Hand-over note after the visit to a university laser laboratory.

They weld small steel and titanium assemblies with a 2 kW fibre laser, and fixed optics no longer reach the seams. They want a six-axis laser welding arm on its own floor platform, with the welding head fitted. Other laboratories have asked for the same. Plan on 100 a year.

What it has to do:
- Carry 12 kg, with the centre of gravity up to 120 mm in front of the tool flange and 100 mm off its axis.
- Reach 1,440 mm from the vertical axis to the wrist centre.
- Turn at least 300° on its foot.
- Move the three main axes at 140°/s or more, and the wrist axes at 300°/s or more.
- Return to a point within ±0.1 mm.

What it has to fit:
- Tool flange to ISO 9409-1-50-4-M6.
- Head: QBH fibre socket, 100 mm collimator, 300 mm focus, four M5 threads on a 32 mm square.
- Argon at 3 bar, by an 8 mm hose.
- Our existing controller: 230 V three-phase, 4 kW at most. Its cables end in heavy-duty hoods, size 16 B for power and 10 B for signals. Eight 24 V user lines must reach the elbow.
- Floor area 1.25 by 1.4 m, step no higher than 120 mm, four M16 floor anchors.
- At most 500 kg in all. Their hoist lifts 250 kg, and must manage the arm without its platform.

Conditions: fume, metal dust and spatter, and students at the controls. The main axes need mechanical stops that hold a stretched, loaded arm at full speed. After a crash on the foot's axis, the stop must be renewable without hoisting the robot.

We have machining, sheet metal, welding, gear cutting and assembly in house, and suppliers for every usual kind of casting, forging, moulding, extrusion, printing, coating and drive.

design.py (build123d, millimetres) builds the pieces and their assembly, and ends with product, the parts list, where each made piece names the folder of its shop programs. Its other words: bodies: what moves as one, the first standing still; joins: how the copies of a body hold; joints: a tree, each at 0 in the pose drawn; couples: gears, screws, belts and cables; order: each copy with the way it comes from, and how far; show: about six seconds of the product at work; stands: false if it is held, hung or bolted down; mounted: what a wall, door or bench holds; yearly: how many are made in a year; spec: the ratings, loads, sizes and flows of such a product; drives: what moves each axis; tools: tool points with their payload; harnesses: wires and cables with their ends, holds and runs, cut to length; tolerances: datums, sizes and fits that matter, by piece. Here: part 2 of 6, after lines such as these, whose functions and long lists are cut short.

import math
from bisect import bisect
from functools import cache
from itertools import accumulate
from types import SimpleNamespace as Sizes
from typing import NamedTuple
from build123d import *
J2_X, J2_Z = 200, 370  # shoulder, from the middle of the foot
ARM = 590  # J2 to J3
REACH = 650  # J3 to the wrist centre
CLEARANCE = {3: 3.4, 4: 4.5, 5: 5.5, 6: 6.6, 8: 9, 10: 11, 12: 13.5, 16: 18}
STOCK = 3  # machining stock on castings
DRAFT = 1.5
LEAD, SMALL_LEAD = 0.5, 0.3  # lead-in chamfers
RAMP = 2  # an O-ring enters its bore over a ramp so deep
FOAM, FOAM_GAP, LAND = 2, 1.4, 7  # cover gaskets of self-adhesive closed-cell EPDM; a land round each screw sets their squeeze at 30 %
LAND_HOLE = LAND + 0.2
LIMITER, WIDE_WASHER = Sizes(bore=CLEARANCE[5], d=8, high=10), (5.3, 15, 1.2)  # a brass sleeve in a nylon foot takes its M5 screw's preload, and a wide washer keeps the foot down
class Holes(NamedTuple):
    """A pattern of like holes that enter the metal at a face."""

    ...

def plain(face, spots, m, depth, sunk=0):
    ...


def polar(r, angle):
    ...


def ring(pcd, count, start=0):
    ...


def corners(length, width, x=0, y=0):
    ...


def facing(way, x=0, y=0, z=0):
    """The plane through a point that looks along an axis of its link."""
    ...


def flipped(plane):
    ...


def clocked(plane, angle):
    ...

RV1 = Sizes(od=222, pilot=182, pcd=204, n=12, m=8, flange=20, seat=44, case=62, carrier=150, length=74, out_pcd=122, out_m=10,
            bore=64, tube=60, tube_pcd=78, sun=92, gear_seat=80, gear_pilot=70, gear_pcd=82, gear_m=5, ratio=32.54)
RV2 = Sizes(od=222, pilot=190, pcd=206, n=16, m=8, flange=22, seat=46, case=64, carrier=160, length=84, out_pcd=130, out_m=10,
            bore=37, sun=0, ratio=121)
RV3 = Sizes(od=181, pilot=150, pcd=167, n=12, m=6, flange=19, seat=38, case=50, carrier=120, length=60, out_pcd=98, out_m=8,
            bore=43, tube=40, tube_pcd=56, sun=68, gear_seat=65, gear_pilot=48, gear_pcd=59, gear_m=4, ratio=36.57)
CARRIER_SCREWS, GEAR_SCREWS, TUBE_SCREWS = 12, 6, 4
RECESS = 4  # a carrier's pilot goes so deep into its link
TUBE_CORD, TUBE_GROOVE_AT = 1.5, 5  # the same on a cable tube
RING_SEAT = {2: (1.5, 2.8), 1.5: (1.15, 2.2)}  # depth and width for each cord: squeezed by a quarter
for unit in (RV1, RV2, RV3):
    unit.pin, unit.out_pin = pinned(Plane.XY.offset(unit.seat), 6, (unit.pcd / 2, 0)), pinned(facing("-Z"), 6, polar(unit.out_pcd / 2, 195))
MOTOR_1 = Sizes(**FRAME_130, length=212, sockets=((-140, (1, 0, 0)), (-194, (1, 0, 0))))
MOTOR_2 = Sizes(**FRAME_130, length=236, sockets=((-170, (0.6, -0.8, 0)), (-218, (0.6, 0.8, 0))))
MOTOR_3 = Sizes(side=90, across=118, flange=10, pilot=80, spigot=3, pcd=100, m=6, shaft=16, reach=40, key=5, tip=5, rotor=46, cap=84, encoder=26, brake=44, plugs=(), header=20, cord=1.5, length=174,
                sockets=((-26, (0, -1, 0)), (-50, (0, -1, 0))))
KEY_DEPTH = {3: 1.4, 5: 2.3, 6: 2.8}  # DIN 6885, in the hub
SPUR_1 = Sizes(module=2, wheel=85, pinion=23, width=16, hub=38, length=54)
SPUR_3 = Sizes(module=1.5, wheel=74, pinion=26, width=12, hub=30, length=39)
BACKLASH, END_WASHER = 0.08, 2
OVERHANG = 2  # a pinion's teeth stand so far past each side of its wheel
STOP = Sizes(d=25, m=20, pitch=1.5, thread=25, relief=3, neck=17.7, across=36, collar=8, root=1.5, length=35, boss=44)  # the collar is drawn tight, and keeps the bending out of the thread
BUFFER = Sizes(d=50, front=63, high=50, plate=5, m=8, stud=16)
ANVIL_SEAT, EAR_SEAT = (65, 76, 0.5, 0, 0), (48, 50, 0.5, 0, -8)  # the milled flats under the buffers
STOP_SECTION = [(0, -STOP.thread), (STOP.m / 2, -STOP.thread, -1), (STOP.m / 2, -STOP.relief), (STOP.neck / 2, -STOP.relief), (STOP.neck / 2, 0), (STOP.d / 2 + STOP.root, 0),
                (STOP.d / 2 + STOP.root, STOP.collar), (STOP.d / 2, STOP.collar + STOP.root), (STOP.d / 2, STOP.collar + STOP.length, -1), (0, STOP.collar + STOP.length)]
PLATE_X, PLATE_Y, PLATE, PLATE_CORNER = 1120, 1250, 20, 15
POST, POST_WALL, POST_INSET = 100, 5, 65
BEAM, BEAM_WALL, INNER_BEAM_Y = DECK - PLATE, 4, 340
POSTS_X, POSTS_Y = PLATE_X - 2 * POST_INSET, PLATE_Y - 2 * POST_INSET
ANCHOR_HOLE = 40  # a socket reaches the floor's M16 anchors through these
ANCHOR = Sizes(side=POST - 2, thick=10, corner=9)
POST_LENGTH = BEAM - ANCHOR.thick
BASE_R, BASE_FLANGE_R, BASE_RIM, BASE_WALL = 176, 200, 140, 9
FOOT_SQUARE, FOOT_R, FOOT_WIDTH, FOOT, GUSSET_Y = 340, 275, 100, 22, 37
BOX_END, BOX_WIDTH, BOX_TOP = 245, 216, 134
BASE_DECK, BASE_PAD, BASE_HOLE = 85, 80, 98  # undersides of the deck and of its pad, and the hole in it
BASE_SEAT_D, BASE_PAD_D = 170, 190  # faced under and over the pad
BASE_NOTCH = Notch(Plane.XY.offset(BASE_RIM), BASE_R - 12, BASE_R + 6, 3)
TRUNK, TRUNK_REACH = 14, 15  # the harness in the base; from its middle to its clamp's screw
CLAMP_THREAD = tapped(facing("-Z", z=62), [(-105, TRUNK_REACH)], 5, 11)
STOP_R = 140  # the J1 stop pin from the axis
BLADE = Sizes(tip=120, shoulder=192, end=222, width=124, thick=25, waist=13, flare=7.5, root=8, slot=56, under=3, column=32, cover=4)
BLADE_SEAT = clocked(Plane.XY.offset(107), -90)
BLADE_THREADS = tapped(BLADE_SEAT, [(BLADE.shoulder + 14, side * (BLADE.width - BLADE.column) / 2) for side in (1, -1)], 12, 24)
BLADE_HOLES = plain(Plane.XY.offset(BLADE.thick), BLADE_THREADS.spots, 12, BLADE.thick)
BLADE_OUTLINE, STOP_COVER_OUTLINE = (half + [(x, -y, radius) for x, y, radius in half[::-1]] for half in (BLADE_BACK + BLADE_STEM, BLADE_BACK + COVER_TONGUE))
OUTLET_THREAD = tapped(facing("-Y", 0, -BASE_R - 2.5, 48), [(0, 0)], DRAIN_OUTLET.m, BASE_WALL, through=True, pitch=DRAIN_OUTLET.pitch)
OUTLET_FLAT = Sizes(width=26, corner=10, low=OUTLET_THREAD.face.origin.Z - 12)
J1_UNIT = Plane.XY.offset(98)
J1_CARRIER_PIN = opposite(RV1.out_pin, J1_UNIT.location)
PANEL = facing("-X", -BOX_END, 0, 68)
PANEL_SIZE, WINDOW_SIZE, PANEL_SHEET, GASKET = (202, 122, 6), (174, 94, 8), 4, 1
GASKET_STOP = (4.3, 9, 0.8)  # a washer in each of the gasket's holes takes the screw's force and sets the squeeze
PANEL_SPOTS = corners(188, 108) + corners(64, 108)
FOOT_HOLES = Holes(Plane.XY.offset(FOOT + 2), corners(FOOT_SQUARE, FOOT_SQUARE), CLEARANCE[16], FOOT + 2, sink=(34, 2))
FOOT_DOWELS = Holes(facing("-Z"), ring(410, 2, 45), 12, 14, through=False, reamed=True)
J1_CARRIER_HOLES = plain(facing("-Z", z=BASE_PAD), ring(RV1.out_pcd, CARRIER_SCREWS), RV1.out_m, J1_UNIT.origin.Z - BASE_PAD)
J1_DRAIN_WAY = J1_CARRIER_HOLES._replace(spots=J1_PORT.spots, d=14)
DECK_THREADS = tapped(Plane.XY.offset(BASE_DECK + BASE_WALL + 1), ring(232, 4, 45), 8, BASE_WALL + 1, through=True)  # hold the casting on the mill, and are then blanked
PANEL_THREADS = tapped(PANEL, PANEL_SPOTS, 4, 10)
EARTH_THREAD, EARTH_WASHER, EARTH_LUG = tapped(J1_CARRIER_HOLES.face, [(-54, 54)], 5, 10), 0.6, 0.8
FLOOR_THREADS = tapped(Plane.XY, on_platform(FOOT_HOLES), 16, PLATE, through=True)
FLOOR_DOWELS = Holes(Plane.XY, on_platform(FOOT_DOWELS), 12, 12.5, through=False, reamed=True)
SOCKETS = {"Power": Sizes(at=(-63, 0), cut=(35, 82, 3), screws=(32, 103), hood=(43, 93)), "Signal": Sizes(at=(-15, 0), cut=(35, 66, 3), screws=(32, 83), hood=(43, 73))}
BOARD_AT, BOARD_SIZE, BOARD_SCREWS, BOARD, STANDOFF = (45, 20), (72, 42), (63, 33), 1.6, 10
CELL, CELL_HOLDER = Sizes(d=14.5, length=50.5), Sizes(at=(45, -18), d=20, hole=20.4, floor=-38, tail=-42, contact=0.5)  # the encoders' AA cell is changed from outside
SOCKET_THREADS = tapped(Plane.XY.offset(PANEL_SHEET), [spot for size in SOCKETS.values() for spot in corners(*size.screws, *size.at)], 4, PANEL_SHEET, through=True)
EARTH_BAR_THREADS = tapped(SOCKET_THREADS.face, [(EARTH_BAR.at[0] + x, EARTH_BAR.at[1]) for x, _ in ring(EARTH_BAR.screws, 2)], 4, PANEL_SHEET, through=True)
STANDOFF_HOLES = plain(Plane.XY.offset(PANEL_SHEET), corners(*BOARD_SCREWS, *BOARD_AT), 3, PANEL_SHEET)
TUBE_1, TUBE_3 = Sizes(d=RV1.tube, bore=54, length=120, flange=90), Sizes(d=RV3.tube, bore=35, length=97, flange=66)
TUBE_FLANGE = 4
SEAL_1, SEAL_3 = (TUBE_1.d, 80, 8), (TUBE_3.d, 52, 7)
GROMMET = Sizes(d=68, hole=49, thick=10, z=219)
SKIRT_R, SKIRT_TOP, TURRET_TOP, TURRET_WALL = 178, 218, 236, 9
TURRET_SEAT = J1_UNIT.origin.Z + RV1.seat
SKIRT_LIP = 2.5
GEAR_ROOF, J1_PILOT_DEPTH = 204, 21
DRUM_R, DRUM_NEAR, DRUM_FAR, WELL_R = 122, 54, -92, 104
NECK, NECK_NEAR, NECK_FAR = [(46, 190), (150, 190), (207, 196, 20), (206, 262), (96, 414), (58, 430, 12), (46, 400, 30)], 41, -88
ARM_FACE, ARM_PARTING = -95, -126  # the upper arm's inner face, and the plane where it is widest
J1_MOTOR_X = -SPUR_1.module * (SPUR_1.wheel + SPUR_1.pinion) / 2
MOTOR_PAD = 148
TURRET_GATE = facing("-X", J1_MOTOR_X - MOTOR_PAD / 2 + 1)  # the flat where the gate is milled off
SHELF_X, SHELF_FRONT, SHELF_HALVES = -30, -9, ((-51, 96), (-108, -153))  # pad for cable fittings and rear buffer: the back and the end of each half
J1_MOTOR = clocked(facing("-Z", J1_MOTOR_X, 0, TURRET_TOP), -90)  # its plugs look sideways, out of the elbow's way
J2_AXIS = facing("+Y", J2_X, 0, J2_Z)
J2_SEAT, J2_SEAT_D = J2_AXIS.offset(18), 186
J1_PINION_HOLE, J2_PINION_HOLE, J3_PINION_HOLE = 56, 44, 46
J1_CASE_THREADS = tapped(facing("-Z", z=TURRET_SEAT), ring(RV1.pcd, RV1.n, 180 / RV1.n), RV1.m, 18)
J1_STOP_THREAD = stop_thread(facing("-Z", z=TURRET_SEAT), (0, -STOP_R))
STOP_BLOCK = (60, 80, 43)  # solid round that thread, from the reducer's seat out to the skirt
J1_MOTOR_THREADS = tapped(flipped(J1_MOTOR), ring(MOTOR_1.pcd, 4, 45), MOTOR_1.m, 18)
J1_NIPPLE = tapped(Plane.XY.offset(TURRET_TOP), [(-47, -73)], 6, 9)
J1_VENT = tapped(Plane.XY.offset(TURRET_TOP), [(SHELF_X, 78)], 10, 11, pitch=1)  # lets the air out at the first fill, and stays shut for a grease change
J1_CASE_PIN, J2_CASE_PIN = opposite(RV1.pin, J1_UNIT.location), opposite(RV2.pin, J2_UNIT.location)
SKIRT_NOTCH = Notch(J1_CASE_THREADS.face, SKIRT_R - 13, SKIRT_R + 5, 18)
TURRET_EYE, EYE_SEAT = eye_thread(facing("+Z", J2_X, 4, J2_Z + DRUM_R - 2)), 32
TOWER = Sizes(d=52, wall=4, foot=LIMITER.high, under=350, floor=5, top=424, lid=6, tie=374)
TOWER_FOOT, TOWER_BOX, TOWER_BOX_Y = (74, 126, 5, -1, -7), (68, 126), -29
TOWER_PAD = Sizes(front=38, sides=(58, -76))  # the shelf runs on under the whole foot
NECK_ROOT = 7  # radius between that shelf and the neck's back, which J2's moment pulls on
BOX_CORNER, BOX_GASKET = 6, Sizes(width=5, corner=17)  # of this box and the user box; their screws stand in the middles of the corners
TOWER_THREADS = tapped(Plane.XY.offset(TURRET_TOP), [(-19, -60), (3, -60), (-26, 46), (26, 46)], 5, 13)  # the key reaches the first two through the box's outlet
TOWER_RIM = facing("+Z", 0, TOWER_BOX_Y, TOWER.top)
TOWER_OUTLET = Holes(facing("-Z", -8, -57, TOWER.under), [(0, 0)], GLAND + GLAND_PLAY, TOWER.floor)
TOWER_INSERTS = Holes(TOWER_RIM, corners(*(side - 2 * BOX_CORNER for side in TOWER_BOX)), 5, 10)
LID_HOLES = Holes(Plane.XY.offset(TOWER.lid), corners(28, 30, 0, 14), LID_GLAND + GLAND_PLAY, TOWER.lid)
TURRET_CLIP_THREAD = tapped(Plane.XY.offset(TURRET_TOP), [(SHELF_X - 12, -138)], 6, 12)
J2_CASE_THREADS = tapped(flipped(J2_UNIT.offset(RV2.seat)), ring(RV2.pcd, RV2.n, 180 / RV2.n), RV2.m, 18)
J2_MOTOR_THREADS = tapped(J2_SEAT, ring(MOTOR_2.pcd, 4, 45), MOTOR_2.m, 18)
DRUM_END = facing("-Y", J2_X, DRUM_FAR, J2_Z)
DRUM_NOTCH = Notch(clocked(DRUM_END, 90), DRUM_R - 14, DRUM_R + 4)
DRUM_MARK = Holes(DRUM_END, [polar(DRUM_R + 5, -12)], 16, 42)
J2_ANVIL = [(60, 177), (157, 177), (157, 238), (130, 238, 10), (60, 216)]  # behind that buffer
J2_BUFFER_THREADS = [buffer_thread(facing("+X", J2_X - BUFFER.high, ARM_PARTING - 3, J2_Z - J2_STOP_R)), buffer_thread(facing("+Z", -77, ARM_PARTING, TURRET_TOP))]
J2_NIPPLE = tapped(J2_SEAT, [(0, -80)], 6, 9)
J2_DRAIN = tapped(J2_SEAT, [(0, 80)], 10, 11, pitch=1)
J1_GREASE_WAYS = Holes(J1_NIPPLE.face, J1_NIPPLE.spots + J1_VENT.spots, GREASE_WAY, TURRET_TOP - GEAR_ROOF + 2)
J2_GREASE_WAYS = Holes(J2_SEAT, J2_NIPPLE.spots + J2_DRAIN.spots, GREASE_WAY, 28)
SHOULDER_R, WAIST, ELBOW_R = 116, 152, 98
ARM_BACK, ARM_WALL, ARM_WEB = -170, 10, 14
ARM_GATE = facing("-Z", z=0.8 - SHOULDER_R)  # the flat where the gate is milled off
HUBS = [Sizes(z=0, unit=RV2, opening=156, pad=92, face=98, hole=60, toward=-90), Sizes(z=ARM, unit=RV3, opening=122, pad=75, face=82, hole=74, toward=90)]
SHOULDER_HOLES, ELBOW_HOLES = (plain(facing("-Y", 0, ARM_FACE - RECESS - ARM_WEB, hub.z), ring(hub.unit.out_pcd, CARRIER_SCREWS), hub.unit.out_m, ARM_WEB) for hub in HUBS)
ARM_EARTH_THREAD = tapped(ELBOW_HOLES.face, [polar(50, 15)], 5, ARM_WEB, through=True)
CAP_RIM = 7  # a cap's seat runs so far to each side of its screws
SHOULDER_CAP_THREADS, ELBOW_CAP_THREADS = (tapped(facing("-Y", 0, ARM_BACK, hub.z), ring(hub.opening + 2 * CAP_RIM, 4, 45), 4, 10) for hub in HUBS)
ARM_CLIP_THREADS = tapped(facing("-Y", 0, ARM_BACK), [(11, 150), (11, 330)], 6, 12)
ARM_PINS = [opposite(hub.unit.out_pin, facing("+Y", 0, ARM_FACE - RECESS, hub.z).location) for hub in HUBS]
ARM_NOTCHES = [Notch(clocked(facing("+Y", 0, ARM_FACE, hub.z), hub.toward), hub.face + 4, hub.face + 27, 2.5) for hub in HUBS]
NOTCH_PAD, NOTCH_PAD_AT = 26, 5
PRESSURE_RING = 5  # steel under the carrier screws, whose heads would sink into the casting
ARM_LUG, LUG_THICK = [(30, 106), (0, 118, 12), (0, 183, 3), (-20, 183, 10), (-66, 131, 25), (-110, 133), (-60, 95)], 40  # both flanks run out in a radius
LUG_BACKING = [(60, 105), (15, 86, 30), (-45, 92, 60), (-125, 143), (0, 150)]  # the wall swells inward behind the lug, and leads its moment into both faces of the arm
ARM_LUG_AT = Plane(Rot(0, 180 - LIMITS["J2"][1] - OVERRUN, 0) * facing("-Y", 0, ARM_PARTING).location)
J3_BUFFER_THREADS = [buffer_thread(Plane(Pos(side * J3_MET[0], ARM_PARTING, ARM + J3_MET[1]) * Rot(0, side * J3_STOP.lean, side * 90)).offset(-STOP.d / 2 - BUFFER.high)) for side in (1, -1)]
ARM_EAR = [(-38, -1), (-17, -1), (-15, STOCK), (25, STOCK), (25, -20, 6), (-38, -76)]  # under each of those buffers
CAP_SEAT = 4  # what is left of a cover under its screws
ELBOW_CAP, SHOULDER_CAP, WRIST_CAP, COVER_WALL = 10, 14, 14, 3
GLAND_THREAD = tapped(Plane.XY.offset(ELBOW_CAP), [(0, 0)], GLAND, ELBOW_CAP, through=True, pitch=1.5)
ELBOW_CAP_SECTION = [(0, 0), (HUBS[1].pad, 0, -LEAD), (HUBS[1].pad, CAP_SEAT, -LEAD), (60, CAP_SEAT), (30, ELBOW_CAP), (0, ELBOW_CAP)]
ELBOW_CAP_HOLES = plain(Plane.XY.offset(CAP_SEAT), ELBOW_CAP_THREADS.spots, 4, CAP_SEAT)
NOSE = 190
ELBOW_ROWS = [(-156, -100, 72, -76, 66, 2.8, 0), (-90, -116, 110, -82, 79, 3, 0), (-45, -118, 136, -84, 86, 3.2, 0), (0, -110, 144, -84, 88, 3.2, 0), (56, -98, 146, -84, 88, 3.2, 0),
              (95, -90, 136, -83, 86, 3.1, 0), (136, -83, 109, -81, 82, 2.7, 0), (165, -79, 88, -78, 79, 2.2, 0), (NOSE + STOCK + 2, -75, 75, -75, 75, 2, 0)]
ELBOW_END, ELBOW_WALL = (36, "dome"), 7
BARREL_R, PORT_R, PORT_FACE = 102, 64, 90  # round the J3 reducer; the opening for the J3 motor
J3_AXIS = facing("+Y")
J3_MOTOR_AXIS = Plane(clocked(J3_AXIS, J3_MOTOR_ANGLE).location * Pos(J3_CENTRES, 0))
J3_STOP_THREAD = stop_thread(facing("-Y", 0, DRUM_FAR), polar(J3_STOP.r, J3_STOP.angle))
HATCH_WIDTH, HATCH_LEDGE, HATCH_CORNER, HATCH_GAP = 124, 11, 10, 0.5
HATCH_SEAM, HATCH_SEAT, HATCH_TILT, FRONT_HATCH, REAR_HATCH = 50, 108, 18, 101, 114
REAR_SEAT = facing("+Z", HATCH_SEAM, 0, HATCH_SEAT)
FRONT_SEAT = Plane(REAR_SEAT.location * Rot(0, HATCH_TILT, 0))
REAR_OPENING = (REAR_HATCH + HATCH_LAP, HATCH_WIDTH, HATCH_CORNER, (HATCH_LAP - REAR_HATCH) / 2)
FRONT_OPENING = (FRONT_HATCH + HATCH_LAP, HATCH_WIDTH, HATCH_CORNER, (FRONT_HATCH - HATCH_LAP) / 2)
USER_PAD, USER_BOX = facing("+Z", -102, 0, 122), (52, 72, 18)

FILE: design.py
# ---------------------------------------------------------------- Lofted bodies


def section(x, y0, y1, z0, z1, n, mid, slope, side):
    """The outline across X at x: y0 to y1 wide at height mid, z0 to z1 high. n: 2 an ellipse, 3 full, 6 nearly square; (above, below) if they differ. Both halves lean in from mid by slope, the draft."""
    y, half, edges = (y0 + y1) / 2, (y1 - y0) / 2, []
    for high, power in zip((z1 - mid, z0 - mid), n if isinstance(n, tuple) else (n, n)):
        if abs(high) < 1e-6:
            edges.append(Edge.make_line((x, y1, mid), (x, y0, mid)))
            continue
        lean = min(slope * abs(high), 0.6 * half)
        turns = [k * math.pi / 400 for k in range(401)]
        rise = [abs(math.sin(t)) ** (2 / power) if 0 < k < 400 else 0 for k, t in enumerate(turns)]
        fine = [Vector(x, y + (half - lean * r) * math.copysign(abs(math.cos(t)) ** (2 / power), math.cos(t)), mid + high * r) for t, r in zip(turns, rise)]
        run = [0, *accumulate((b - a).length for a, b in zip(fine, fine[1:]))]
        spots = [(bisect(run, s := run[-1] * k / 12) - 1, s) for k in range(1, 12)]
        points = [fine[0], *(fine[i] + (fine[i + 1] - fine[i]) * ((s - run[i]) / (run[i + 1] - run[i])) for i, s in spots), fine[-1]]
        ways = [Vector(0, -lean, way * high).normalized() * (run[-1] / 12) for way in (1, -1)]
        edges.append(Edge.make_spline(points, ways, parameters=list(range(13)), scale=False))
    return Wire([edges[side < 0], Edge.make_line((x, y0, mid), (x, y1, mid))] if side else edges)


def rounded(s, depth, how):
    """Rows that close the end s over depth: a "dome", a barrel about "y" or "z" (which narrows at its tip, for draft), or "flat" with an edge of that radius."""
    x, y0, y1, z0, z1, n, mid = s
    y, out = (y0 + y1) / 2, []
    for f in (0.12, 0.2, 0.3, 0.4, 0.5, 0.6, 0.7, 0.8, 0.87, 0.93, 0.97, 0.99, 1):
        fy, fz = {"dome": (f, f), "y": (1, f), "z": (f, 1 - (1 - f) ** 4 * 1.3), "flat": (1, 1)}[how]
        edge = abs(depth) * (1 - f) * (how == "flat")
        out.append((x + depth * (1 - math.sqrt(1 - f * f)), y + (y0 - y) * fy + edge, y + (y1 - y) * fy - edge, mid + (z0 - mid) * fz + edge, mid + (z1 - mid) * fz - edge, n, mid))
    return out


def even(rows):
    """Rows at even steps, on curves that pass through the given ones and never overshoot them: a loft through uneven sections bulges."""
    flat = [(*r[:5], *(r[5] if isinstance(r[5], tuple) else (r[5], r[5])), r[6]) for r in rows]
    steps = [math.hypot(b[0] - a[0], max(abs(v - u) for u, v in zip(a[1:5], b[1:5]))) for a, b in zip(flat, flat[1:])]
    rates = [[(v - u) / h for u, v in zip(a, b)] for a, b, h in zip(flat, flat[1:], steps)]
    slopes = [rates[0], *([2 * p * q / (p + q) if p * q > 0 else 0 for p, q in zip(a, b)] for a, b in zip(rates, rates[1:])), rates[-1]]
    out, count = [], min(max(round(sum(steps) / 15), 20), 40)
    for i in range(count):
        s, k = i * sum(steps) / (count - 1), 0
        while k < len(steps) - 1 and s > steps[k]:
            s, k = s - steps[k], k + 1
        t, h = s / steps[k], steps[k]
        r = [(1 + 2 * t) * (1 - t) ** 2 * a + t * (1 - t) ** 2 * h * p + t * t * (3 - 2 * t) * b + t * t * (t - 1) * h * q for a, b, p, q in zip(flat[k], flat[k + 1], slopes[k], slopes[k + 1])]
        out.append((*r[:5], (r[5], r[6]), r[7]))
    return out


def laid(rows, wall, start, end, past):
    rows = [(*r[:5], r[5] if len(r) > 5 else 2.5, r[6] if len(r) > 6 else (r[3] + r[4]) / 2) for r in rows]
    if wall:
        slope = lambda k, i: (rows[min(k + 1, len(rows) - 1)][i] - rows[max(k - 1, 0)][i]) / (rows[min(k + 1, len(rows) - 1)][0] - rows[max(k - 1, 0)][0])
        rows = [(r[0], *(r[i] + wall * math.hypot(1, slope(k, i)) * (1 if i % 2 else -1) for i in range(1, 5)), *r[5:]) for k, r in enumerate(rows)]
    for way, how in ((1, start), (-1, end)):
        first, rest = (rows[0], rows[1:]) if way > 0 else (rows[-1], rows[-2::-1])
        first = (first[0] + way * (wall if how else -past * bool(wall)), *first[1:])
        rows = ((rounded(first, way * max(how[0] - wall, 1), how[1]) if how else [first]) + rest)[::way]
    return even(rows)


def body(rows, wall=0.0, start=None, end=None, side=0, past=1.0, draft=1.5, at=Plane.XY):
    """A smooth solid along X through rows (x, y0, y1, z0, z1, n, mid); n and mid may be left off; mid = z0 (a flat bottom) is for solid bodies with square or dome ends only.
    start, end: (depth, "dome", "y", "z" or "flat") closes that end inside the first or last x, round or with an edge radius, and the next row lies further in than depth; None cuts it square and leaves it open.
    With wall: the room inside, which runs past an open end. side: 1 or -1 gives only what lies above or below mid; a room then reaches 1 past it, so that a half shell is the one less the other. at: where X, Y and Z lie."""
    rows = [(*r[:6], r[6] - side * bool(wall)) for r in laid(rows, wall, start, end, past)]
    near = [(rows[max(k - 1, 0)], rows[min(k + 1, len(rows) - 1)]) for k in range(len(rows))]
    steep = [min(math.hypot(1, max(abs(b[1] - a[1]), abs(b[2] - a[2])) / (b[0] - a[0])), 4) for a, b in near]
    return Solid.make_loft([at * section(*r, math.tan(math.radians(draft)) * s, side) for r, s in zip(rows, steep)])


# ---------------------------------------------------------------- Features


def broken(outline):
    """Corners (u, v), (u, v, radius) or (u, v, -chamfer), with each chamfer worked into two corners."""
    out = []
    for before, corner, after in zip(outline[-1:] + outline[:-1], outline, outline[1:] + outline[:1]):
        if len(corner) > 2 and corner[2] < 0:
            for other in (before, after):
                share = -corner[2] / math.dist(corner[:2], other[:2])
                out.append(tuple(a + (b - a) * share for a, b in zip(corner[:2], other[:2])))
        else:
            out.append(corner)
    return out


def profile(outline, plane=Plane.XY):
    """A sketch through corners, rounded or chamfered as they say."""
    outline = broken(outline)
    if sum(a[0] * b[1] - a[1] * b[0] for a, b in zip(outline, outline[1:] + outline[:1])) < 0:
        outline = outline[::-1]
    with BuildSketch(plane) as sketch:
        Polygon(*[corner[:2] for corner in outline], align=None)
        for u, v, radius in (corner for corner in outline if len(corner) > 2):
            fillet(sketch.vertices().sort_by_distance((u, v, 0))[0], radius)
    return sketch.sketch


def spin(outline, about=Plane.XY, mode=Mode.ADD):
    """Revolves a half section (r, z) about a plane's normal."""
    revolve(profile(outline, Plane(about.origin, about.x_dir, -about.y_dir)), Axis(about.origin, about.z_dir), mode=mode)


def panel(plane, length, width, radius, x=0, y=0):
    with BuildSketch(plane) as sketch:
        with Locations((x, y)):
            RectangleRounded(length, width, radius)
    return sketch.sketch


def moved(plane, spot):
    return Plane(plane.location * Pos(*spot))


def drafted(outline, near, far, mode=Mode.ADD):
    """An outline (x, z) on the parting y = 0, drawn out to both sides with draft."""
    for reach in (near, far):
        extrude(profile(outline, Plane.XZ), amount=-reach, taper=DRAFT, mode=mode)


def blend(builder, radius):
    """Rounds the seam that the last feature made."""
    fillet(builder.edges(Select.NEW), radius)


def draft_end(face):
    """Gives the stock on a face its draft, to both sides of a parting across the face's x."""
    lean = 90 * math.tan(math.radians(1.2))
    extrude(profile([(-90, STOCK + 1 - lean), (0, STOCK + 1), (90, STOCK + 1 - lean), (90, 12), (-90, 12)], Plane(face.origin, face.x_dir, -face.y_dir)), amount=90, both=True, mode=Mode.SUBTRACT)


def boss(face, spot, d, depth, stock=STOCK, mode=Mode.ADD):
    """A drafted round boss under a face."""
    spin([(0, stock), (d / 2, stock), (d / 2 + depth / 16, -depth), (0, -depth)], moved(face, spot), mode)


def bore(face, d, depth, lead=LEAD, above=STOCK + 2):
    """A bored seat with a lead-in at its mouth."""
    mouth = [(d / 2, -lead), (d / 2 + lead, 0)] if lead else []
    spin([(0, -depth), (d / 2, -depth), *mouth, (d / 2 + lead, above), (0, above)], face, Mode.SUBTRACT)


def ramped_bore(face, d, depth):
    """A pilot that an O-ring is pushed into, over a ramp of 30 degrees."""
    mouth = d / 2 + RAMP * math.tan(math.radians(30))
    spin([(0, -depth), (d / 2, -depth), (d / 2, -RAMP), (mouth, 0), (mouth, 1), (0, 1)], face, Mode.SUBTRACT)


def notch(*slots):
    for slot in slots:
        extrude(panel(slot.face.offset(-slot.depth), *slot.outline), amount=slot.depth + 1, mode=Mode.SUBTRACT)


def buffer_seat(thread, size):
    extrude(panel(thread.face, *size), amount=2 * STOCK, mode=Mode.SUBTRACT)


def gasket_room(face, spots):
    """Takes a gasket's room off the underside of a cover, and leaves a land round each screw."""
    with BuildSketch(face) as room:
        Circle(2 * REACH)
        with Locations(*spots):
            Circle(LAND / 2, mode=Mode.SUBTRACT)
    extrude(room.sketch, amount=FOAM_GAP, mode=Mode.SUBTRACT)


def gasket(outline, window, spots=()):
    with BuildPart() as foam:
        extrude(outline, amount=FOAM, dir=(0, 0, 1))
        extrude(window, amount=FOAM, dir=(0, 0, 1), mode=Mode.SUBTRACT)
        for spot in spots:
            with Locations(spot):
                Hole(LAND_HOLE / 2)
    return foam.part


def disc(d):
    with BuildSketch() as sketch:
        Circle(d / 2)
    return sketch.sketch


def motor_seat(face, motor):
    """The pilot of a motor whose pinion runs in grease, with a rebate for its O-ring."""
    deep, wide = RING_SEAT[motor.cord]
    bore(face, motor.pilot + 2 * wide, deep, 0)
    bore(face.offset(-deep), motor.pilot, motor.spigot + 1 - deep, SMALL_LEAD)


def skim(face, d, above=STOCK + 2):
    """Faces off the stock within a circle."""
    bore(face, d, 0, 0, above)


def drill(*patterns):
    for holes in patterns:
        r, core = holes.d / 2, holes.core / 2
        mouth = [(holes.sink[0] / 2, 0), (holes.sink[0] / 2, -holes.sink[1]), (r, -holes.sink[1])] if holes.sink else [(r, 0)]
        end = [(0, -holes.depth)] if holes.through else [(core, -holes.depth), (core, -holes.drilled), (0, -holes.drilled - core * math.tan(math.radians(20)))]
        with BuildPart(mode=Mode.PRIVATE) as tool:
            spin([(0, 0), *mouth, (r, -holes.depth), *end])
        add([tool.part.moved(holes.face.location * Pos(*spot)) for spot in holes.spots], mode=Mode.SUBTRACT)


def turned(outline, *patterns, slots=()):
    """A turned piece with its drilled holes."""
    with BuildPart() as piece:
        spin(outline)
        drill(*patterns)
        notch(*slots)
    return piece.part


def hexagon(across, z, high):
    with BuildSketch(Plane.XY.offset(z)) as flats:
        RegularPolygon(across / 2, 6, major_radius=False)
    extrude(flats.sketch, amount=high)


def keyway(motor, z, length):
    """A hub's keyway for that motor's shaft, toward +x."""
    with Locations((0, 0, z)):
        Box(motor.shaft / 2 + KEY_DEPTH[motor.key], motor.key, length, align=(Align.MIN, Align.CENTER, Align.MIN), mode=Mode.SUBTRACT)


UP = (Align.CENTER, Align.CENTER, Align.MIN)
DOWN = (Align.CENTER, Align.CENTER, Align.MAX)

# ---------------------------------------------------------------- Platform


def make_floor_plate():
    with BuildPart() as plate:
        extrude(panel(Plane.XY, PLATE_X, PLATE_Y, PLATE_CORNER), amount=-PLATE)
        with Locations(*corners(POSTS_X, POSTS_Y)):
            Hole(ANCHOR_HOLE / 2)
        drill(FLOOR_THREADS, FLOOR_DOWELS)
    return plate.part


def box_tube(side, wall, length):
    with BuildPart() as tube:
        with BuildSketch():
            RectangleRounded(side, side, 2 * wall)
            RectangleRounded(side - 2 * wall, side - 2 * wall, wall, mode=Mode.SUBTRACT)
        extrude(amount=length / 2, both=True)
    return tube.part


def make_platform_foot():
    return box_tube(POST, POST_WALL, POST_LENGTH)


def make_anchor_plate():
    with BuildPart() as plate:
        extrude(panel(Plane.XY, ANCHOR.side, ANCHOR.side, ANCHOR.corner), amount=ANCHOR.thick)
        Hole(CLEARANCE[16] / 2)
    return plate.part


def make_platform_beam():
    return box_tube(BEAM, BEAM_WALL, POSTS_X - POST)


def make_platform_cross_beam():
    return box_tube(BEAM, BEAM_WALL, POSTS_X - BEAM)


def make_platform_rail():
    return box_tube(BEAM, BEAM_WALL, POSTS_Y - POST)


# ---------------------------------------------------------------- Base


@cache
def base_body():
    """The outside as cast: a bell on four gusseted feet, with the connector box behind."""
    pad = J1_UNIT.origin.Z + RECESS + STOCK
    deck = BASE_DECK + BASE_WALL + 1
    bell = [(0, -STOCK), (BASE_R + 7, -STOCK), (BASE_R, BASE_RIM + STOCK), (0, BASE_RIM + STOCK)]
    with BuildPart() as box:
        extrude(panel(Plane.XY.offset(-STOCK), 140, BOX_WIDTH, 8, 65 - BOX_END), amount=BOX_TOP + STOCK, taper=1.1)
        fillet(box.edges().group_by(Axis.Z)[-1], 3)
        spin(bell)
        fillet(box.edges(Select.NEW).filter_by(lambda edge: edge.center().Z > 0), 5)
    with BuildPart() as base:
        with BuildSketch(Plane.XY.offset(-STOCK)) as plan:
            Circle(BASE_FLANGE_R)
            for angle in (45, 135):
                RectangleRounded(2 * FOOT_R, FOOT_WIDTH, 10, rotation=angle)
            fillet(plan.vertices().filter_by(lambda corner: math.hypot(corner.X, corner.Y) < BASE_FLANGE_R + 1 and abs(corner.Y) > 1), 12)
        extrude(amount=FOOT + 2 + STOCK, taper=2)
        spin(bell)
        blend(base, 8)
        add([Solid.make_loft([panel(clocked(Plane.XY.offset(FOOT), angle), 110, 13, 4, FOOT_R - 62, y).wire(), panel(clocked(Plane.XY.offset(BASE_RIM - 6), angle), 12, 9, 4, BASE_R - 12, y).wire()])
             for angle in (45, 135, 225, 315) for y in (GUSSET_Y, -GUSSET_Y)])
        blend(base, 4)
        add(box.part)
        for _, y in BLADE_THREADS.spots:  # a stepped column under each end of the stop blade
            for out, top, wide in ((BLADE.end + 3, BLADE_SEAT.origin.Z, 5), (BLADE.shoulder + 6, BASE_RIM, 1)):
                extrude(panel(clocked(Plane.XY.offset(-STOCK), -90), 70, BLADE.column + wide, 8, out - 35, y), amount=top + 2 * STOCK, taper=1.1)
        spin([(0, pad), (86, pad), (90, deck, 4), (BASE_R - BASE_WALL, deck, 6), (BASE_R - BASE_WALL + 1.5, BASE_RIM + 5), (0, BASE_RIM + 5)], mode=Mode.SUBTRACT)
        extrude(panel(BLADE_SEAT.offset(-BLADE.under), 40, BLADE.slot, 3, BASE_R), amount=BASE_RIM, taper=-DRAFT, mode=Mode.SUBTRACT)
    return base.part


@cache
def base_core():
    """The room under the deck and in the box, with its prints"""
    inside = BASE_R + 6 - BASE_WALL
    with BuildPart() as core:
        spin([(0, -40), (inside - 3, -40), (inside, -STOCK), (inside - 3, BASE_DECK, 8), (84, BASE_DECK, 4), (78, BASE_PAD - STOCK), (BASE_HOLE / 2 + 1, BASE_PAD - STOCK), (BASE_HOLE / 2 - 1, 130), (0, 130)])
        extrude(panel(PANEL.offset(40), *WINDOW_SIZE), amount=-60)
        extrude(panel(PANEL.offset(-14), BOX_WIDTH - 26, 110, 8), amount=BASE_R + 22 - BOX_END)
        extrude(panel(facing("-X", -190, 0, 48), BOX_WIDTH - 32, 68, 8), amount=-70)
        boss(CLAMP_THREAD.face, CLAMP_THREAD.spots[0], 13, BASE_DECK + 2 - CLAMP_THREAD.face.origin.Z, 0, Mode.SUBTRACT)
    return core.part


def make_base():
    with BuildPart() as base:
        add(base_body())
        add(base_core(), mode=Mode.SUBTRACT)
        for face in (facing("-Z"), Plane.XY.offset(BASE_RIM), PANEL):
            split(bisect_by=face, keep=Keep.BOTTOM)
        skim(J1_CARRIER_HOLES.face, BASE_SEAT_D)
        skim(J1_UNIT.offset(RECESS), BASE_PAD_D)
        bore(J1_UNIT.offset(RECESS), RV1.carrier, RECESS)
        extrude(panel(BLADE_SEAT, 40, BLADE.width + 10, 1, BLADE.shoulder + 20), amount=BASE_RIM, mode=Mode.SUBTRACT)
        with BuildSketch(facing("+Z", 0, OUTLET_THREAD.face.origin.Y - OUTLET_FLAT.corner, OUTLET_FLAT.low)):
            SlotCenterToCenter(OUTLET_FLAT.width, 2 * OUTLET_FLAT.corner)
        extrude(amount=BASE_RIM, mode=Mode.SUBTRACT)
        drill(DECK_THREADS, FOOT_HOLES, FOOT_DOWELS, J1_CARRIER_HOLES, J1_CARRIER_PIN, J1_DRAIN_WAY, OUTLET_THREAD, BLADE_THREADS, PANEL_THREADS, EARTH_THREAD, CLAMP_THREAD)
        notch(BASE_NOTCH)
    return base.part


def make_stop_blade():
    with BuildPart() as blade:
        extrude(profile(BLADE_OUTLINE), amount=BLADE.thick)
        drill(BLADE_HOLES)
    return blade.part


def make_stop_cover():
    """Keeps fingers and spatter out of the blade's slot."""
    with BuildPart() as cover:
        extrude(profile(STOP_COVER_OUTLINE), amount=BLADE.cover)
        with Locations(*BLADE_HOLES.spots):
            Hole(BLADE_HOLES.d / 2)
    return cover.part


def make_connector_plate():
    with BuildPart() as plate:
        with BuildSketch():
            RectangleRounded(*PANEL_SIZE)
            for size in SOCKETS.values():
                with Locations(size.at):
                    RectangleRounded(*size.cut, mode=Mode.SUBTRACT)
            with Locations(CELL_HOLDER.at):
                Circle(CELL_HOLDER.hole / 2, mode=Mode.SUBTRACT)
            with Locations(*PANEL_SPOTS):
                Circle(CLEARANCE[4] / 2, mode=Mode.SUBTRACT)
        extrude(amount=PANEL_SHEET)
        drill(SOCKET_THREADS, EARTH_BAR_THREADS, STANDOFF_HOLES)
    return plate.part


def make_connector_gasket():
    with BuildPart() as gasket:
        with BuildSketch():
            RectangleRounded(*PANEL_SIZE)
            RectangleRounded(*WINDOW_SIZE, mode=Mode.SUBTRACT)
            with Locations(*PANEL_SPOTS):
                Circle(GASKET_STOP[1] / 2, mode=Mode.SUBTRACT)
        extrude(amount=GASKET)
    return gasket.part


def make_battery_board():
    with BuildPart() as board:
        with BuildSketch():
            Rectangle(*BOARD_SIZE)
            with Locations(*corners(*BOARD_SCREWS)):
                Circle(1.6, mode=Mode.SUBTRACT)
        extrude(amount=BOARD)
    return board.part


# ---------------------------------------------------------------- Spur stages and cable tubes of J1 and J3


def ring_groove(r, z, cord):
    """The corners of an O-ring's groove in a shaft, upward."""
    deep, wide = RING_SEAT[cord]
    return [(r, z - wide / 2), (r - deep, z - wide / 2), (r - deep, z + wide / 2), (r, z + wide / 2)]


def tube_section(tube):
    return [(tube.bore / 2, -TUBE_FLANGE, -2), (tube.flange / 2, -TUBE_FLANGE, -LEAD), (tube.flange / 2, 0, -LEAD), (tube.d / 2, 0), (tube.d / 2, tube.length - 3), (tube.d / 2 - 1, tube.length),
            (tube.bore / 2, tube.length, -1)]


def tube_holes(unit):
    return plain(facing("-Z", z=-TUBE_FLANGE), ring(unit.tube_pcd, TUBE_SCREWS, 45), 4, TUBE_FLANGE)


def cable_tube(size, unit):
    with BuildPart() as tube:
        spin(tube_section(size))
        spin(ring_groove(size.d / 2, TUBE_GROOVE_AT, TUBE_CORD), mode=Mode.SUBTRACT)
        drill(tube_holes(unit))
    return tube.part


def make_j1_cable_tube():
    return cable_tube(TUBE_1, RV1)


def make_j3_cable_tube():
    return cable_tube(TUBE_3, RV3)


def make_j1_grommet():
    """Seals the foot of the cable tower in the turret; nothing moves against it."""
    with BuildPart() as grommet:
        Cylinder(GROMMET.d / 2, GROMMET.thick, align=UP)
        Hole(GROMMET.hole / 2)
    return grommet.part


def involute(module, teeth):
    """The outline of a spur gear of 20 degrees, with a tooth on +x."""
    pitch = module * teeth / 2
    base, root, tip = pitch * math.cos(math.radians(20)), pitch - 1.25 * module, pitch + module
    unrolled = lambda r: math.degrees(math.sqrt(max(r / base, 1) ** 2 - 1) - math.acos(min(base / r, 1)))
    half = lambda r: 90 / teeth - math.degrees(BACKLASH / 2 / pitch) + unrolled(pitch) - unrolled(r)
    radii = [root + (tip - root) * k / 5 for k in range(6)]
    edges = []
    for k in range(teeth):
        at, step = 360 * k / teeth, 360 / teeth
        edges += [Edge.make_spline([Vector(polar(r, at - half(r))) for r in radii]),
                  Edge.make_three_point_arc(polar(tip, at - half(tip)), polar(tip, at), polar(tip, at + half(tip))),
                  Edge.make_spline([Vector(polar(r, at + half(r))) for r in radii[::-1]]),
                  Edge.make_three_point_arc(polar(root, at + half(root)), polar(root, at + step / 2), polar(root, at + step - half(root)))]
    return Face(Wire(edges))


def gear_holes(stage, unit):
    return plain(Plane.XY.offset(stage.width), ring(unit.gear_pcd, GEAR_SCREWS), unit.gear_m, stage.width)


def through_bore(d, length):
    spin([(0, 0), (d / 2 + LEAD, 0), (d / 2, LEAD), (d / 2, length - LEAD), (d / 2 + LEAD, length), (0, length)], mode=Mode.SUBTRACT)


def centre_gear(stage, unit):
    with BuildPart() as gear:
        extrude(involute(stage.module, stage.wheel), amount=stage.width, dir=(0, 0, 1))
        through_bore(unit.gear_pilot, stage.width)
        drill(gear_holes(stage, unit))
    return gear.part


def pinion(stage, motor):
    with BuildPart() as gear:
        extrude(involute(stage.module, stage.pinion), amount=stage.width + 2 * OVERHANG, dir=(0, 0, 1))
        spin([(0, 0), (stage.hub / 2, 0), (stage.hub / 2, stage.length, -LEAD), (0, stage.length)])
        through_bore(motor.shaft, stage.length)
        keyway(motor, 0, stage.length)
    return gear.part


def end_washer_section(stage, motor):
    """Its boss fills the pinion's bore to 1 mm short of the shaft's end."""
    hole, boss_r, rim, deep = CLEARANCE[motor.tip] / 2, motor.shaft / 2 - 0.1, motor.shaft / 2 + 3.5, motor.spigot + stage.length - motor.reach
    return [(hole, -deep), (boss_r, -deep, -LEAD), (boss_r, 0), (rim, 0, -0.3), (rim, END_WASHER), (hole, END_WASHER)]


def make_j1_pinion_washer():
    return turned(end_washer_section(SPUR_1, MOTOR_1))


def make_j3_pinion_washer():
    return turned(end_washer_section(SPUR_3, MOTOR_3))


def make_j1_centre_gear():
    return centre_gear(SPUR_1, RV1)


def make_j1_pinion():
    return pinion(SPUR_1, MOTOR_1)


def make_j3_centre_gear():
    return centre_gear(SPUR_3, RV3)


def make_j3_pinion():
    return pinion(SPUR_3, MOTOR_3)


# ---------------------------------------------------------------- Turret


def neck_pocket(y, inset):
    """The lightening pocket between the neck's back, the skirt and the drum."""
    with BuildSketch(facing("-Y", 0, y)) as pocket:
        with Locations((58 + inset, 242 + inset)):
            Rectangle(72 - 2 * inset, 84 - 2 * inset, align=Align.MIN)
        with Locations((J2_X, J2_Z)):
            Circle(DRUM_R + 6 + inset, mode=Mode.SUBTRACT)
        fillet(pocket.vertices(), 7 - inset)
    return pocket.sketch


@cache
def turret_body():
    """The outside as cast: skirt, motor pad, webbed neck and shoulder drum."""
    top, seat = TURRET_TOP + STOCK, ARM_FACE - RECESS + RV2.seat - STOCK
    back, front = J1_MOTOR_X - MOTOR_PAD / 2, J1_MOTOR_X + MOTOR_PAD / 2
    lip = [(SKIRT_R + SKIRT_LIP, TURRET_SEAT - 0.5), (SKIRT_R + SKIRT_LIP, TURRET_SEAT + 3), (SKIRT_R, TURRET_SEAT + 8)]
    with BuildPart() as neck:
        drafted(NECK, NECK_NEAR, NECK_FAR)
        sides = neck.edges().filter_by(lambda edge: edge.center().Z > NECK[0][1] + 1).group_by(Axis.Y)
        fillet(sides[0] + sides[-1], 4)
        spin([(0, DRUM_FAR - STOCK), (DRUM_R - 1, DRUM_FAR - STOCK), (DRUM_R + 1, 0, 100), (DRUM_R - 0.5, DRUM_NEAR, 8), (0, DRUM_NEAR)], J2_AXIS)
        blend(neck, 4)
        for side in (1, -1):
            with BuildPart(mode=Mode.SUBTRACT) as pocket:
                loft([neck_pocket(side * TURRET_WALL, 2.5), neck_pocket(side * 90, 0)])
                fillet(pocket.edges().group_by(Axis.Y)[0 if side > 0 else -1], 3)
    with BuildPart() as turret:
        spin([(0, TURRET_SEAT - STOCK), (SKIRT_R, TURRET_SEAT - STOCK), *lip, (SKIRT_R, SKIRT_TOP, 14), (0, TURRET_TOP - 4)])
        with BuildPart() as pad:
            drafted([(back + 30, 158), (back, 196, 20), (back, top + 1), (front, top + 1), (front, 158)], MOTOR_PAD / 2, -MOTOR_PAD / 2)
            sides = pad.edges().filter_by(lambda edge: edge.center().X < back + 25).group_by(Axis.Y)
            fillet(sides[0] + sides[-1], 14)
        blend(turret, 5)
        add(neck.part)
        blend(turret, 6)
        for x, y in SHELF_HALVES:
            extrude(profile([(x, 205), (SHELF_FRONT + 11, 205), (SHELF_FRONT, top + 3), (x, top + 3)], Plane.XZ), amount=-y, taper=DRAFT)
        nape = NECK[0][0]
        drafted([(SHELF_FRONT - 6, 205), (nape + 11, 205), (nape + 11, top + 3), (SHELF_FRONT - 6, top + 3)], *TOWER_PAD.sides)
        fillet(turret.edges().filter_by_position(Axis.Z, top, top + 4).filter_by_position(Axis.X, nape - 1, nape + 4), NECK_ROOT)
        extrude(profile(J2_ANVIL, Plane.XZ), amount=BUFFER.front / 2 - J2_BUFFER_THREADS[0].face.origin.Y, taper=DRAFT)
        floor = J2_SEAT.origin.Y + STOCK
        spin([(0, floor), (WELL_R - 2, floor, 6), (WELL_R, DRUM_NEAR - 3), (WELL_R + 4, DRUM_NEAR + 1), (0, DRUM_NEAR + 1)], J2_AXIS, Mode.SUBTRACT)
        spin([(0, -9), (RV2.pilot / 2 - 6, -9, 4), (RV2.pilot / 2 - STOCK, seat), (RV2.od / 2 - 3.5, seat), (RV2.od / 2 - 2, DRUM_FAR - 4), (0, DRUM_FAR - 4)], J2_AXIS, Mode.SUBTRACT)
    return turret.part

@cache
def turret_core():
    """The J1 gear room and the hollow skirt, on one print"""
    under, inside = TURRET_SEAT - STOCK, SKIRT_R - TURRET_WALL
    with BuildPart() as core:
        spin([(116, under - 1), (inside, under - 1), (inside, SKIRT_TOP - TURRET_WALL, 7), (102, SKIRT_TOP - 5, 6), (102, 176, 6), (116, 168, 6)])
        with Locations((-SKIRT_R, 0, under)):
            Box(2 * SKIRT_R - 120, 76, 100, align=UP, mode=Mode.SUBTRACT)
        with Locations((0, STOP_R, under)):
            Box(*STOP_BLOCK, align=UP, mode=Mode.SUBTRACT)
        spin([(0, under - 50), (inside, under - 30), (inside, under), (RV1.pilot / 2 - STOCK, under), (RV1.pilot / 2 - STOCK, TURRET_SEAT + 16), (RV1.pilot / 2 + 1.5, TURRET_SEAT + 21),
              (RV1.pilot / 2 + 1.5, GEAR_ROOF, 5), (TUBE_1.d / 2 + 3, GEAR_ROOF), (TUBE_1.d / 2 + 3, TURRET_TOP + 24), (0, TURRET_TOP + 30)])
        spin([(0, 171), (30, 171, 4), (30, GEAR_ROOF - 2, 4), (0, GEAR_ROOF - 2)], facing("+Z", J1_MOTOR_X))
        extrude(panel(facing("+Z", J1_MOTOR_X, 0, 164), 46, 22, 10, 12), amount=8)  # for the pinion's screw, between two of the case's threads
        extrude(profile([(112, 196), (150, 196), (166, 212, 6), (166, 240, 8), (140, 236), (112, 228, 8)], Plane.XZ.offset(TURRET_WALL + 2 - NECK_NEAR)), amount=88)
    return core.part


def make_turret():
    under, top = facing("-Z", z=TURRET_SEAT), flipped(J1_MOTOR)
    with BuildPart() as turret:
        add(turret_body())
        add(turret_core(), mode=Mode.SUBTRACT)
        split(bisect_by=under, keep=Keep.BOTTOM)
        split(bisect_by=TURRET_GATE, keep=Keep.BOTTOM)
        ramped_bore(under, RV1.pilot, J1_PILOT_DEPTH)
        bore(facing("-Z", z=GEAR_ROOF), SEAL_1[1], SEAL_1[2] + 1)
        extrude(panel(Plane.XY.offset(TURRET_TOP), 250, 340, 5, TOWER_PAD.front - 125), amount=10, mode=Mode.SUBTRACT)
        motor_seat(top, MOTOR_1)
        bore(top, J1_PINION_HOLE, TURRET_TOP - GEAR_ROOF + 6, 0)
        skim(DRUM_END, 2 * DRUM_R + 10)
        buffer_seat(J2_BUFFER_THREADS[0], ANVIL_SEAT)
        skim(TURRET_EYE.face, EYE_SEAT)
        bore(DRUM_END, RV2.od + 2, J2_CASE_THREADS.face.origin.Y - DRUM_FAR)
        ramped_bore(J2_CASE_THREADS.face, RV2.pilot, RV2.case - RV2.seat + 2)
        skim(J2_SEAT, J2_SEAT_D)
        motor_seat(J2_SEAT, MOTOR_2)
        bore(J2_SEAT, J2_PINION_HOLE, 30, 0)
        drill(J1_CASE_THREADS, J1_CASE_PIN, J1_STOP_THREAD, J1_MOTOR_THREADS, J1_GREASE_WAYS, J1_NIPPLE, J1_VENT, TOWER_THREADS, TURRET_CLIP_THREAD, TURRET_EYE)
        drill(J2_CASE_THREADS, J2_CASE_PIN, DRUM_MARK, *J2_BUFFER_THREADS, J2_MOTOR_THREADS, J2_GREASE_WAYS, J2_NIPPLE, J2_DRAIN)
        notch(SKIRT_NOTCH, DRUM_NOTCH)
    return turret.part


def make_stop_pin():
    with BuildPart() as pin:
        spin(STOP_SECTION)
        hexagon(STOP.across, 0, STOP.collar)
    return pin.part


def make_cable_tower():
    """The harness twists freely up the pipe to a tie bridge, and leaves the box in conduits."""
    r, inside, floor, foot = TOWER.d / 2, TOWER.d / 2 - TOWER.wall, TOWER.under + TOWER.floor, TURRET_TOP + TOWER.foot
    wall = TOWER_BOX_Y + TOWER_BOX[1] / 2 - TOWER.wall
    with BuildPart() as tower:
        extrude(panel(TOWER_RIM, *TOWER_BOX, BOX_CORNER), amount=TOWER.under - TOWER.top)
        spin([(0, GROMMET.z + 1), (r, GROMMET.z + 1, -1), (r, floor), (0, floor)])
        blend(tower, 5)
        extrude(panel(TOWER_THREADS.face, *TOWER_FOOT), amount=TOWER.foot)
        extrude(profile([(-54, foot), (50, foot), (0, TOWER.under)], Plane.YZ.offset(SHELF_FRONT)), amount=-TOWER.wall)  # gussets
        extrude(profile([(-r - 9, foot), (r + 9, foot), (r - 2, TOWER.under - 10), (2 - r, TOWER.under - 10)], Plane.XZ), amount=TOWER.wall / 2, both=True)
        extrude(panel(TOWER_RIM, *(side - 2 * TOWER.wall for side in TOWER_BOX), 20), amount=floor - TOWER.top, mode=Mode.SUBTRACT)
        spin([(0, GROMMET.z), (inside + 2, GROMMET.z), (inside, GROMMET.z + 4, 5), (inside, floor - 3, 3), (inside + 3, floor), (0, floor)], mode=Mode.SUBTRACT)
        bridge = facing("+X", 0, (TRUNK / 2 + wall) / 2 + 1, TOWER.tie)
        extrude(panel(bridge, wall - TRUNK / 2, 24, 2), amount=4, both=True)
        extrude(panel(bridge, 12, 10, 2), amount=4, both=True, mode=Mode.SUBTRACT)
        drill(Holes(TOWER_THREADS.face.offset(TOWER.foot), TOWER_THREADS.spots, LIMITER.d, TOWER.foot), TOWER_INSERTS, TOWER_OUTLET)
    return tower.part


def make_tower_lid():
    with BuildPart() as lid:
        extrude(panel(Plane.XY, *TOWER_BOX, BOX_CORNER), amount=TOWER.lid)
        fillet(lid.edges().group_by(Axis.Z)[-1], 1)
        gasket_room(Plane.XY, TOWER_INSERTS.spots)
        drill(LID_HOLES, plain(LID_HOLES.face, TOWER_INSERTS.spots, 4, TOWER.lid, sunk=TOWER.lid - CAP_SEAT))
    return lid.part


def box_gasket(length, width):
    """Outline and window."""
    return (length, width, BOX_CORNER), (length - 2 * BOX_GASKET.width, width - 2 * BOX_GASKET.width, BOX_GASKET.corner)


def make_tower_gasket():
    return gasket(*(panel(Plane.XY, *size) for size in box_gasket(*TOWER_BOX)), TOWER_INSERTS.spots)


# ---------------------------------------------------------------- Upper arm


def arm_outline(inset):
    """Two hubs joined by hollow flanks, on the parting."""
    low, high = polar(SHOULDER_R - inset, 14), polar(ELBOW_R - inset, -10)
    high = (high[0], ARM + high[1])
    with BuildSketch(facing("-Y", 0, ARM_PARTING)) as outline:
        with BuildLine():
            ThreePointArc((-low[0], low[1]), (0, inset - SHOULDER_R), low)
            ThreePointArc(high, (0, ARM + ELBOW_R - inset), (-high[0], high[1]))
            flank = Spline(low, (WAIST / 2 - inset, 0.58 * ARM), high, tangents=(polar(1, 104), polar(1, 80)))
            mirror(flank, Plane.YZ)
        make_face()
    return outline.sketch.face()


def arm_slab(wall):
    """The arm's skin, or with a wall the room in it: drafted flanks that roll into both faces."""
    with BuildPart() as slab:
        for face, radius in ((ARM_FACE - 3 - wall, 14 - wall * 0.8), (ARM_BACK + 3 + wall, 20 - wall)):
            way = math.copysign(1, face - ARM_PARTING)
            rise = abs(face - ARM_PARTING) - radius
            levels = [(rise + radius * math.sin(math.radians(a)), wall + 1 + radius * (1 - math.cos(math.radians(a))) + a / 90) for a in range(0, 91, 15)]
            sections = [arm_outline(inset).moved(Pos(0, way * y, 0)) for y, inset in levels]
            loft([arm_outline(wall), sections[0]])
            loft(sections)
    return slab.part


@cache
def arm_body():
    with BuildPart() as arm:
        add(arm_slab(0))
        for hub in HUBS:
            boss(facing("+Y", 0, ARM_FACE, hub.z), (0, 0), 2 * hub.face - 2, 8)
            boss(facing("-Y", 0, ARM_BACK, hub.z), (0, 0), 2 * hub.pad, 8)
        for x, z in ARM_CLIP_THREADS.spots:
            boss(ARM_CLIP_THREADS.face, (x + 10, z), 40, 8)
        for slot in ARM_NOTCHES:
            boss(slot.face, (slot.inner + NOTCH_PAD_AT, 0), NOTCH_PAD, 8)
        extrude(profile(ARM_LUG, ARM_LUG_AT), amount=LUG_THICK / 2, both=True, taper=DRAFT)
        for seat in (thread.face for thread in J3_BUFFER_THREADS):
            extrude(profile(ARM_EAR, Plane(seat.origin, -seat.y_dir, -seat.x_dir)), amount=LUG_THICK / 2, both=True, taper=DRAFT)
    return arm.part


@cache
def arm_core():
    """The hollow of the arm, with a print through each hub"""
    web = ARM_FACE - RECESS - ARM_WEB - STOCK
    with BuildPart() as core:
        add(arm_slab(ARM_WALL))
        for hub in HUBS:
            axis = facing("+Y", 0, 0, hub.z)
            spin([(0, ARM_FACE), (hub.pad + 34, ARM_FACE), (hub.pad + 20, web), (0, web)], axis, Mode.SUBTRACT)
            spin([(0, ARM_BACK), (hub.pad + 24, ARM_BACK), (hub.pad + 16, ARM_BACK + 16), (0, ARM_BACK + 16)], axis, Mode.SUBTRACT)
            spin([(0, ARM_BACK - 35), (hub.opening / 2 - 1.5, ARM_BACK - 35), (hub.opening / 2 + 1.5, ARM_PARTING - 4), (hub.hole / 2 + 1, ARM_PARTING - 4), (hub.hole / 2 - 1, ARM_FACE + 30), (0, ARM_FACE + 30)], axis)
        for spot in ARM_CLIP_THREADS.spots:
            boss(ARM_CLIP_THREADS.face, spot, 18, 20, mode=Mode.SUBTRACT)
        extrude(profile(LUG_BACKING, ARM_LUG_AT), amount=ARM_PARTING - ARM_BACK, both=True, taper=-DRAFT, mode=Mode.SUBTRACT)
    return core.part


def make_upper_arm():
    with BuildPart() as arm:
        add(arm_body())
        add(arm_core(), mode=Mode.SUBTRACT)
        for face in (ARM_CLIP_THREADS.face, ARM_GATE):
            split(bisect_by=face, keep=Keep.BOTTOM)
        for hub, holes, slot in zip(HUBS, (SHOULDER_HOLES, ELBOW_HOLES), ARM_NOTCHES):
            skim(slot.face, 2 * (slot.inner + NOTCH_PAD_AT) + NOTCH_PAD + 2)
            bore(facing("+Y", 0, ARM_FACE, hub.z), hub.unit.carrier, RECESS)
            skim(holes.face, hub.opening - 5)
        for thread in J3_BUFFER_THREADS:
            buffer_seat(thread, EAR_SEAT)
        drill(SHOULDER_HOLES, ELBOW_HOLES, *ARM_PINS, SHOULDER_CAP_THREADS, ELBOW_CAP_THREADS, ARM_CLIP_THREADS, ARM_EARTH_THREAD, *J3_BUFFER_THREADS)
        notch(*ARM_NOTCHES)
    return arm.part


def ring_sizes(hub):
    """Outside and bore of a pressure ring."""
    return hub.opening - 6, hub.unit.out_pcd - 20


def pressure_ring(hub, *patterns):
    outside, inside = ring_sizes(hub)
    with BuildPart() as plate:
        Cylinder(outside / 2, PRESSURE_RING, align=UP)
        Hole(inside / 2)
        for spots, m in patterns:
            with Locations(*spots):
                Hole(CLEARANCE[m] / 2)
    return plate.part


def make_j2_pressure_ring():
    return pressure_ring(HUBS[0], (SHOULDER_HOLES.spots, RV2.out_m))


def make_j3_pressure_ring():
    return pressure_ring(HUBS[1], (ELBOW_HOLES.spots, RV3.out_m), (ARM_EARTH_THREAD.spots, ARM_EARTH_THREAD.d))


def domed_cap(r, high, spots):
    rim = math.hypot(*spots[0]) - CAP_RIM
    with BuildPart() as cap:
        spin([(rim, 0), (r, 0), (r, high - 3, high - 7), (r / 2, high, 100), (0, high), (0, high - COVER_WALL), (r / 2, high - COVER_WALL), (rim, high - 3 - COVER_WALL, 3)])
        gasket_room(Plane.XY, spots)
        drill(plain(Plane.XY.offset(high), spots, 4, high, sunk=high - CAP_SEAT))
    return cap.part


def cap_gasket(threads):
    """Outside and bore."""
    return [2 * (math.hypot(*threads.spots[0]) + side * CAP_RIM) for side in (1, -1)]


def make_shoulder_gasket():
    return gasket(*map(disc, cap_gasket(SHOULDER_CAP_THREADS)), SHOULDER_CAP_THREADS.spots)


def make_shoulder_cap():
    return domed_cap(HUBS[0].pad, SHOULDER_CAP, SHOULDER_CAP_THREADS.spots)


def make_elbow_cap():
    return turned(ELBOW_CAP_SECTION, GLAND_THREAD, ELBOW_CAP_HOLES)


# ---------------------------------------------------------------- Elbow


@cache
def elbow_skin(wall=0):
    return body(ELBOW_ROWS, wall, start=ELBOW_END, at=Plane.XZ)


def hatch_room(inset):
    """What the two hatches take out of the elbow's crown."""
    with BuildPart() as room:
        for seat, (length, width, corner, x) in ((REAR_SEAT, REAR_OPENING), (FRONT_SEAT, FRONT_OPENING)):
            extrude(panel(seat, length - 2 * inset, width - 2 * inset, corner - inset, x), amount=60)
    return room.part


def hatch_window():
    """The opening inside the hatches' ledge."""
    length = REAR_HATCH + FRONT_HATCH - 2 * HATCH_LEDGE - 4
    return panel(Plane.XY.offset(62), length, HATCH_WIDTH - 2 * HATCH_LEDGE, 10, HATCH_SEAM - REAR_HATCH + HATCH_LEDGE + length / 2)


@cache
def elbow_body():
    with BuildPart() as elbow:
        add(elbow_skin())
        spin([(0, DRUM_FAR - STOCK), (BARREL_R - 1, DRUM_FAR - STOCK), (BARREL_R + 1, 0), (BARREL_R - 24, 40), (0, 40)], J3_AXIS)
        blend(elbow, 8)
        spin([(0, 0), (PORT_R + 14, 0), (PORT_R + 13, 50, 100), (PORT_R + 8, PORT_FACE, 6), (0, PORT_FACE)], J3_MOTOR_AXIS)
        blend(elbow, 8)
        boss(J3_STOP_THREAD.face, J3_STOP_THREAD.spots[0], STOP.boss, 42)
        x, z = USER_PAD.origin.X, USER_PAD.origin.Z + STOCK + 1
        with BuildPart():
            drafted([(x - 30, 30), (x + 28, 30), (x + 28, z), (x - 30, z)], USER_BOX[1] / 2 + 1, -USER_BOX[1] / 2 - 1)
        blend(elbow, 2)
        draft_end(facing("+X", NOSE))
    return elbow.part
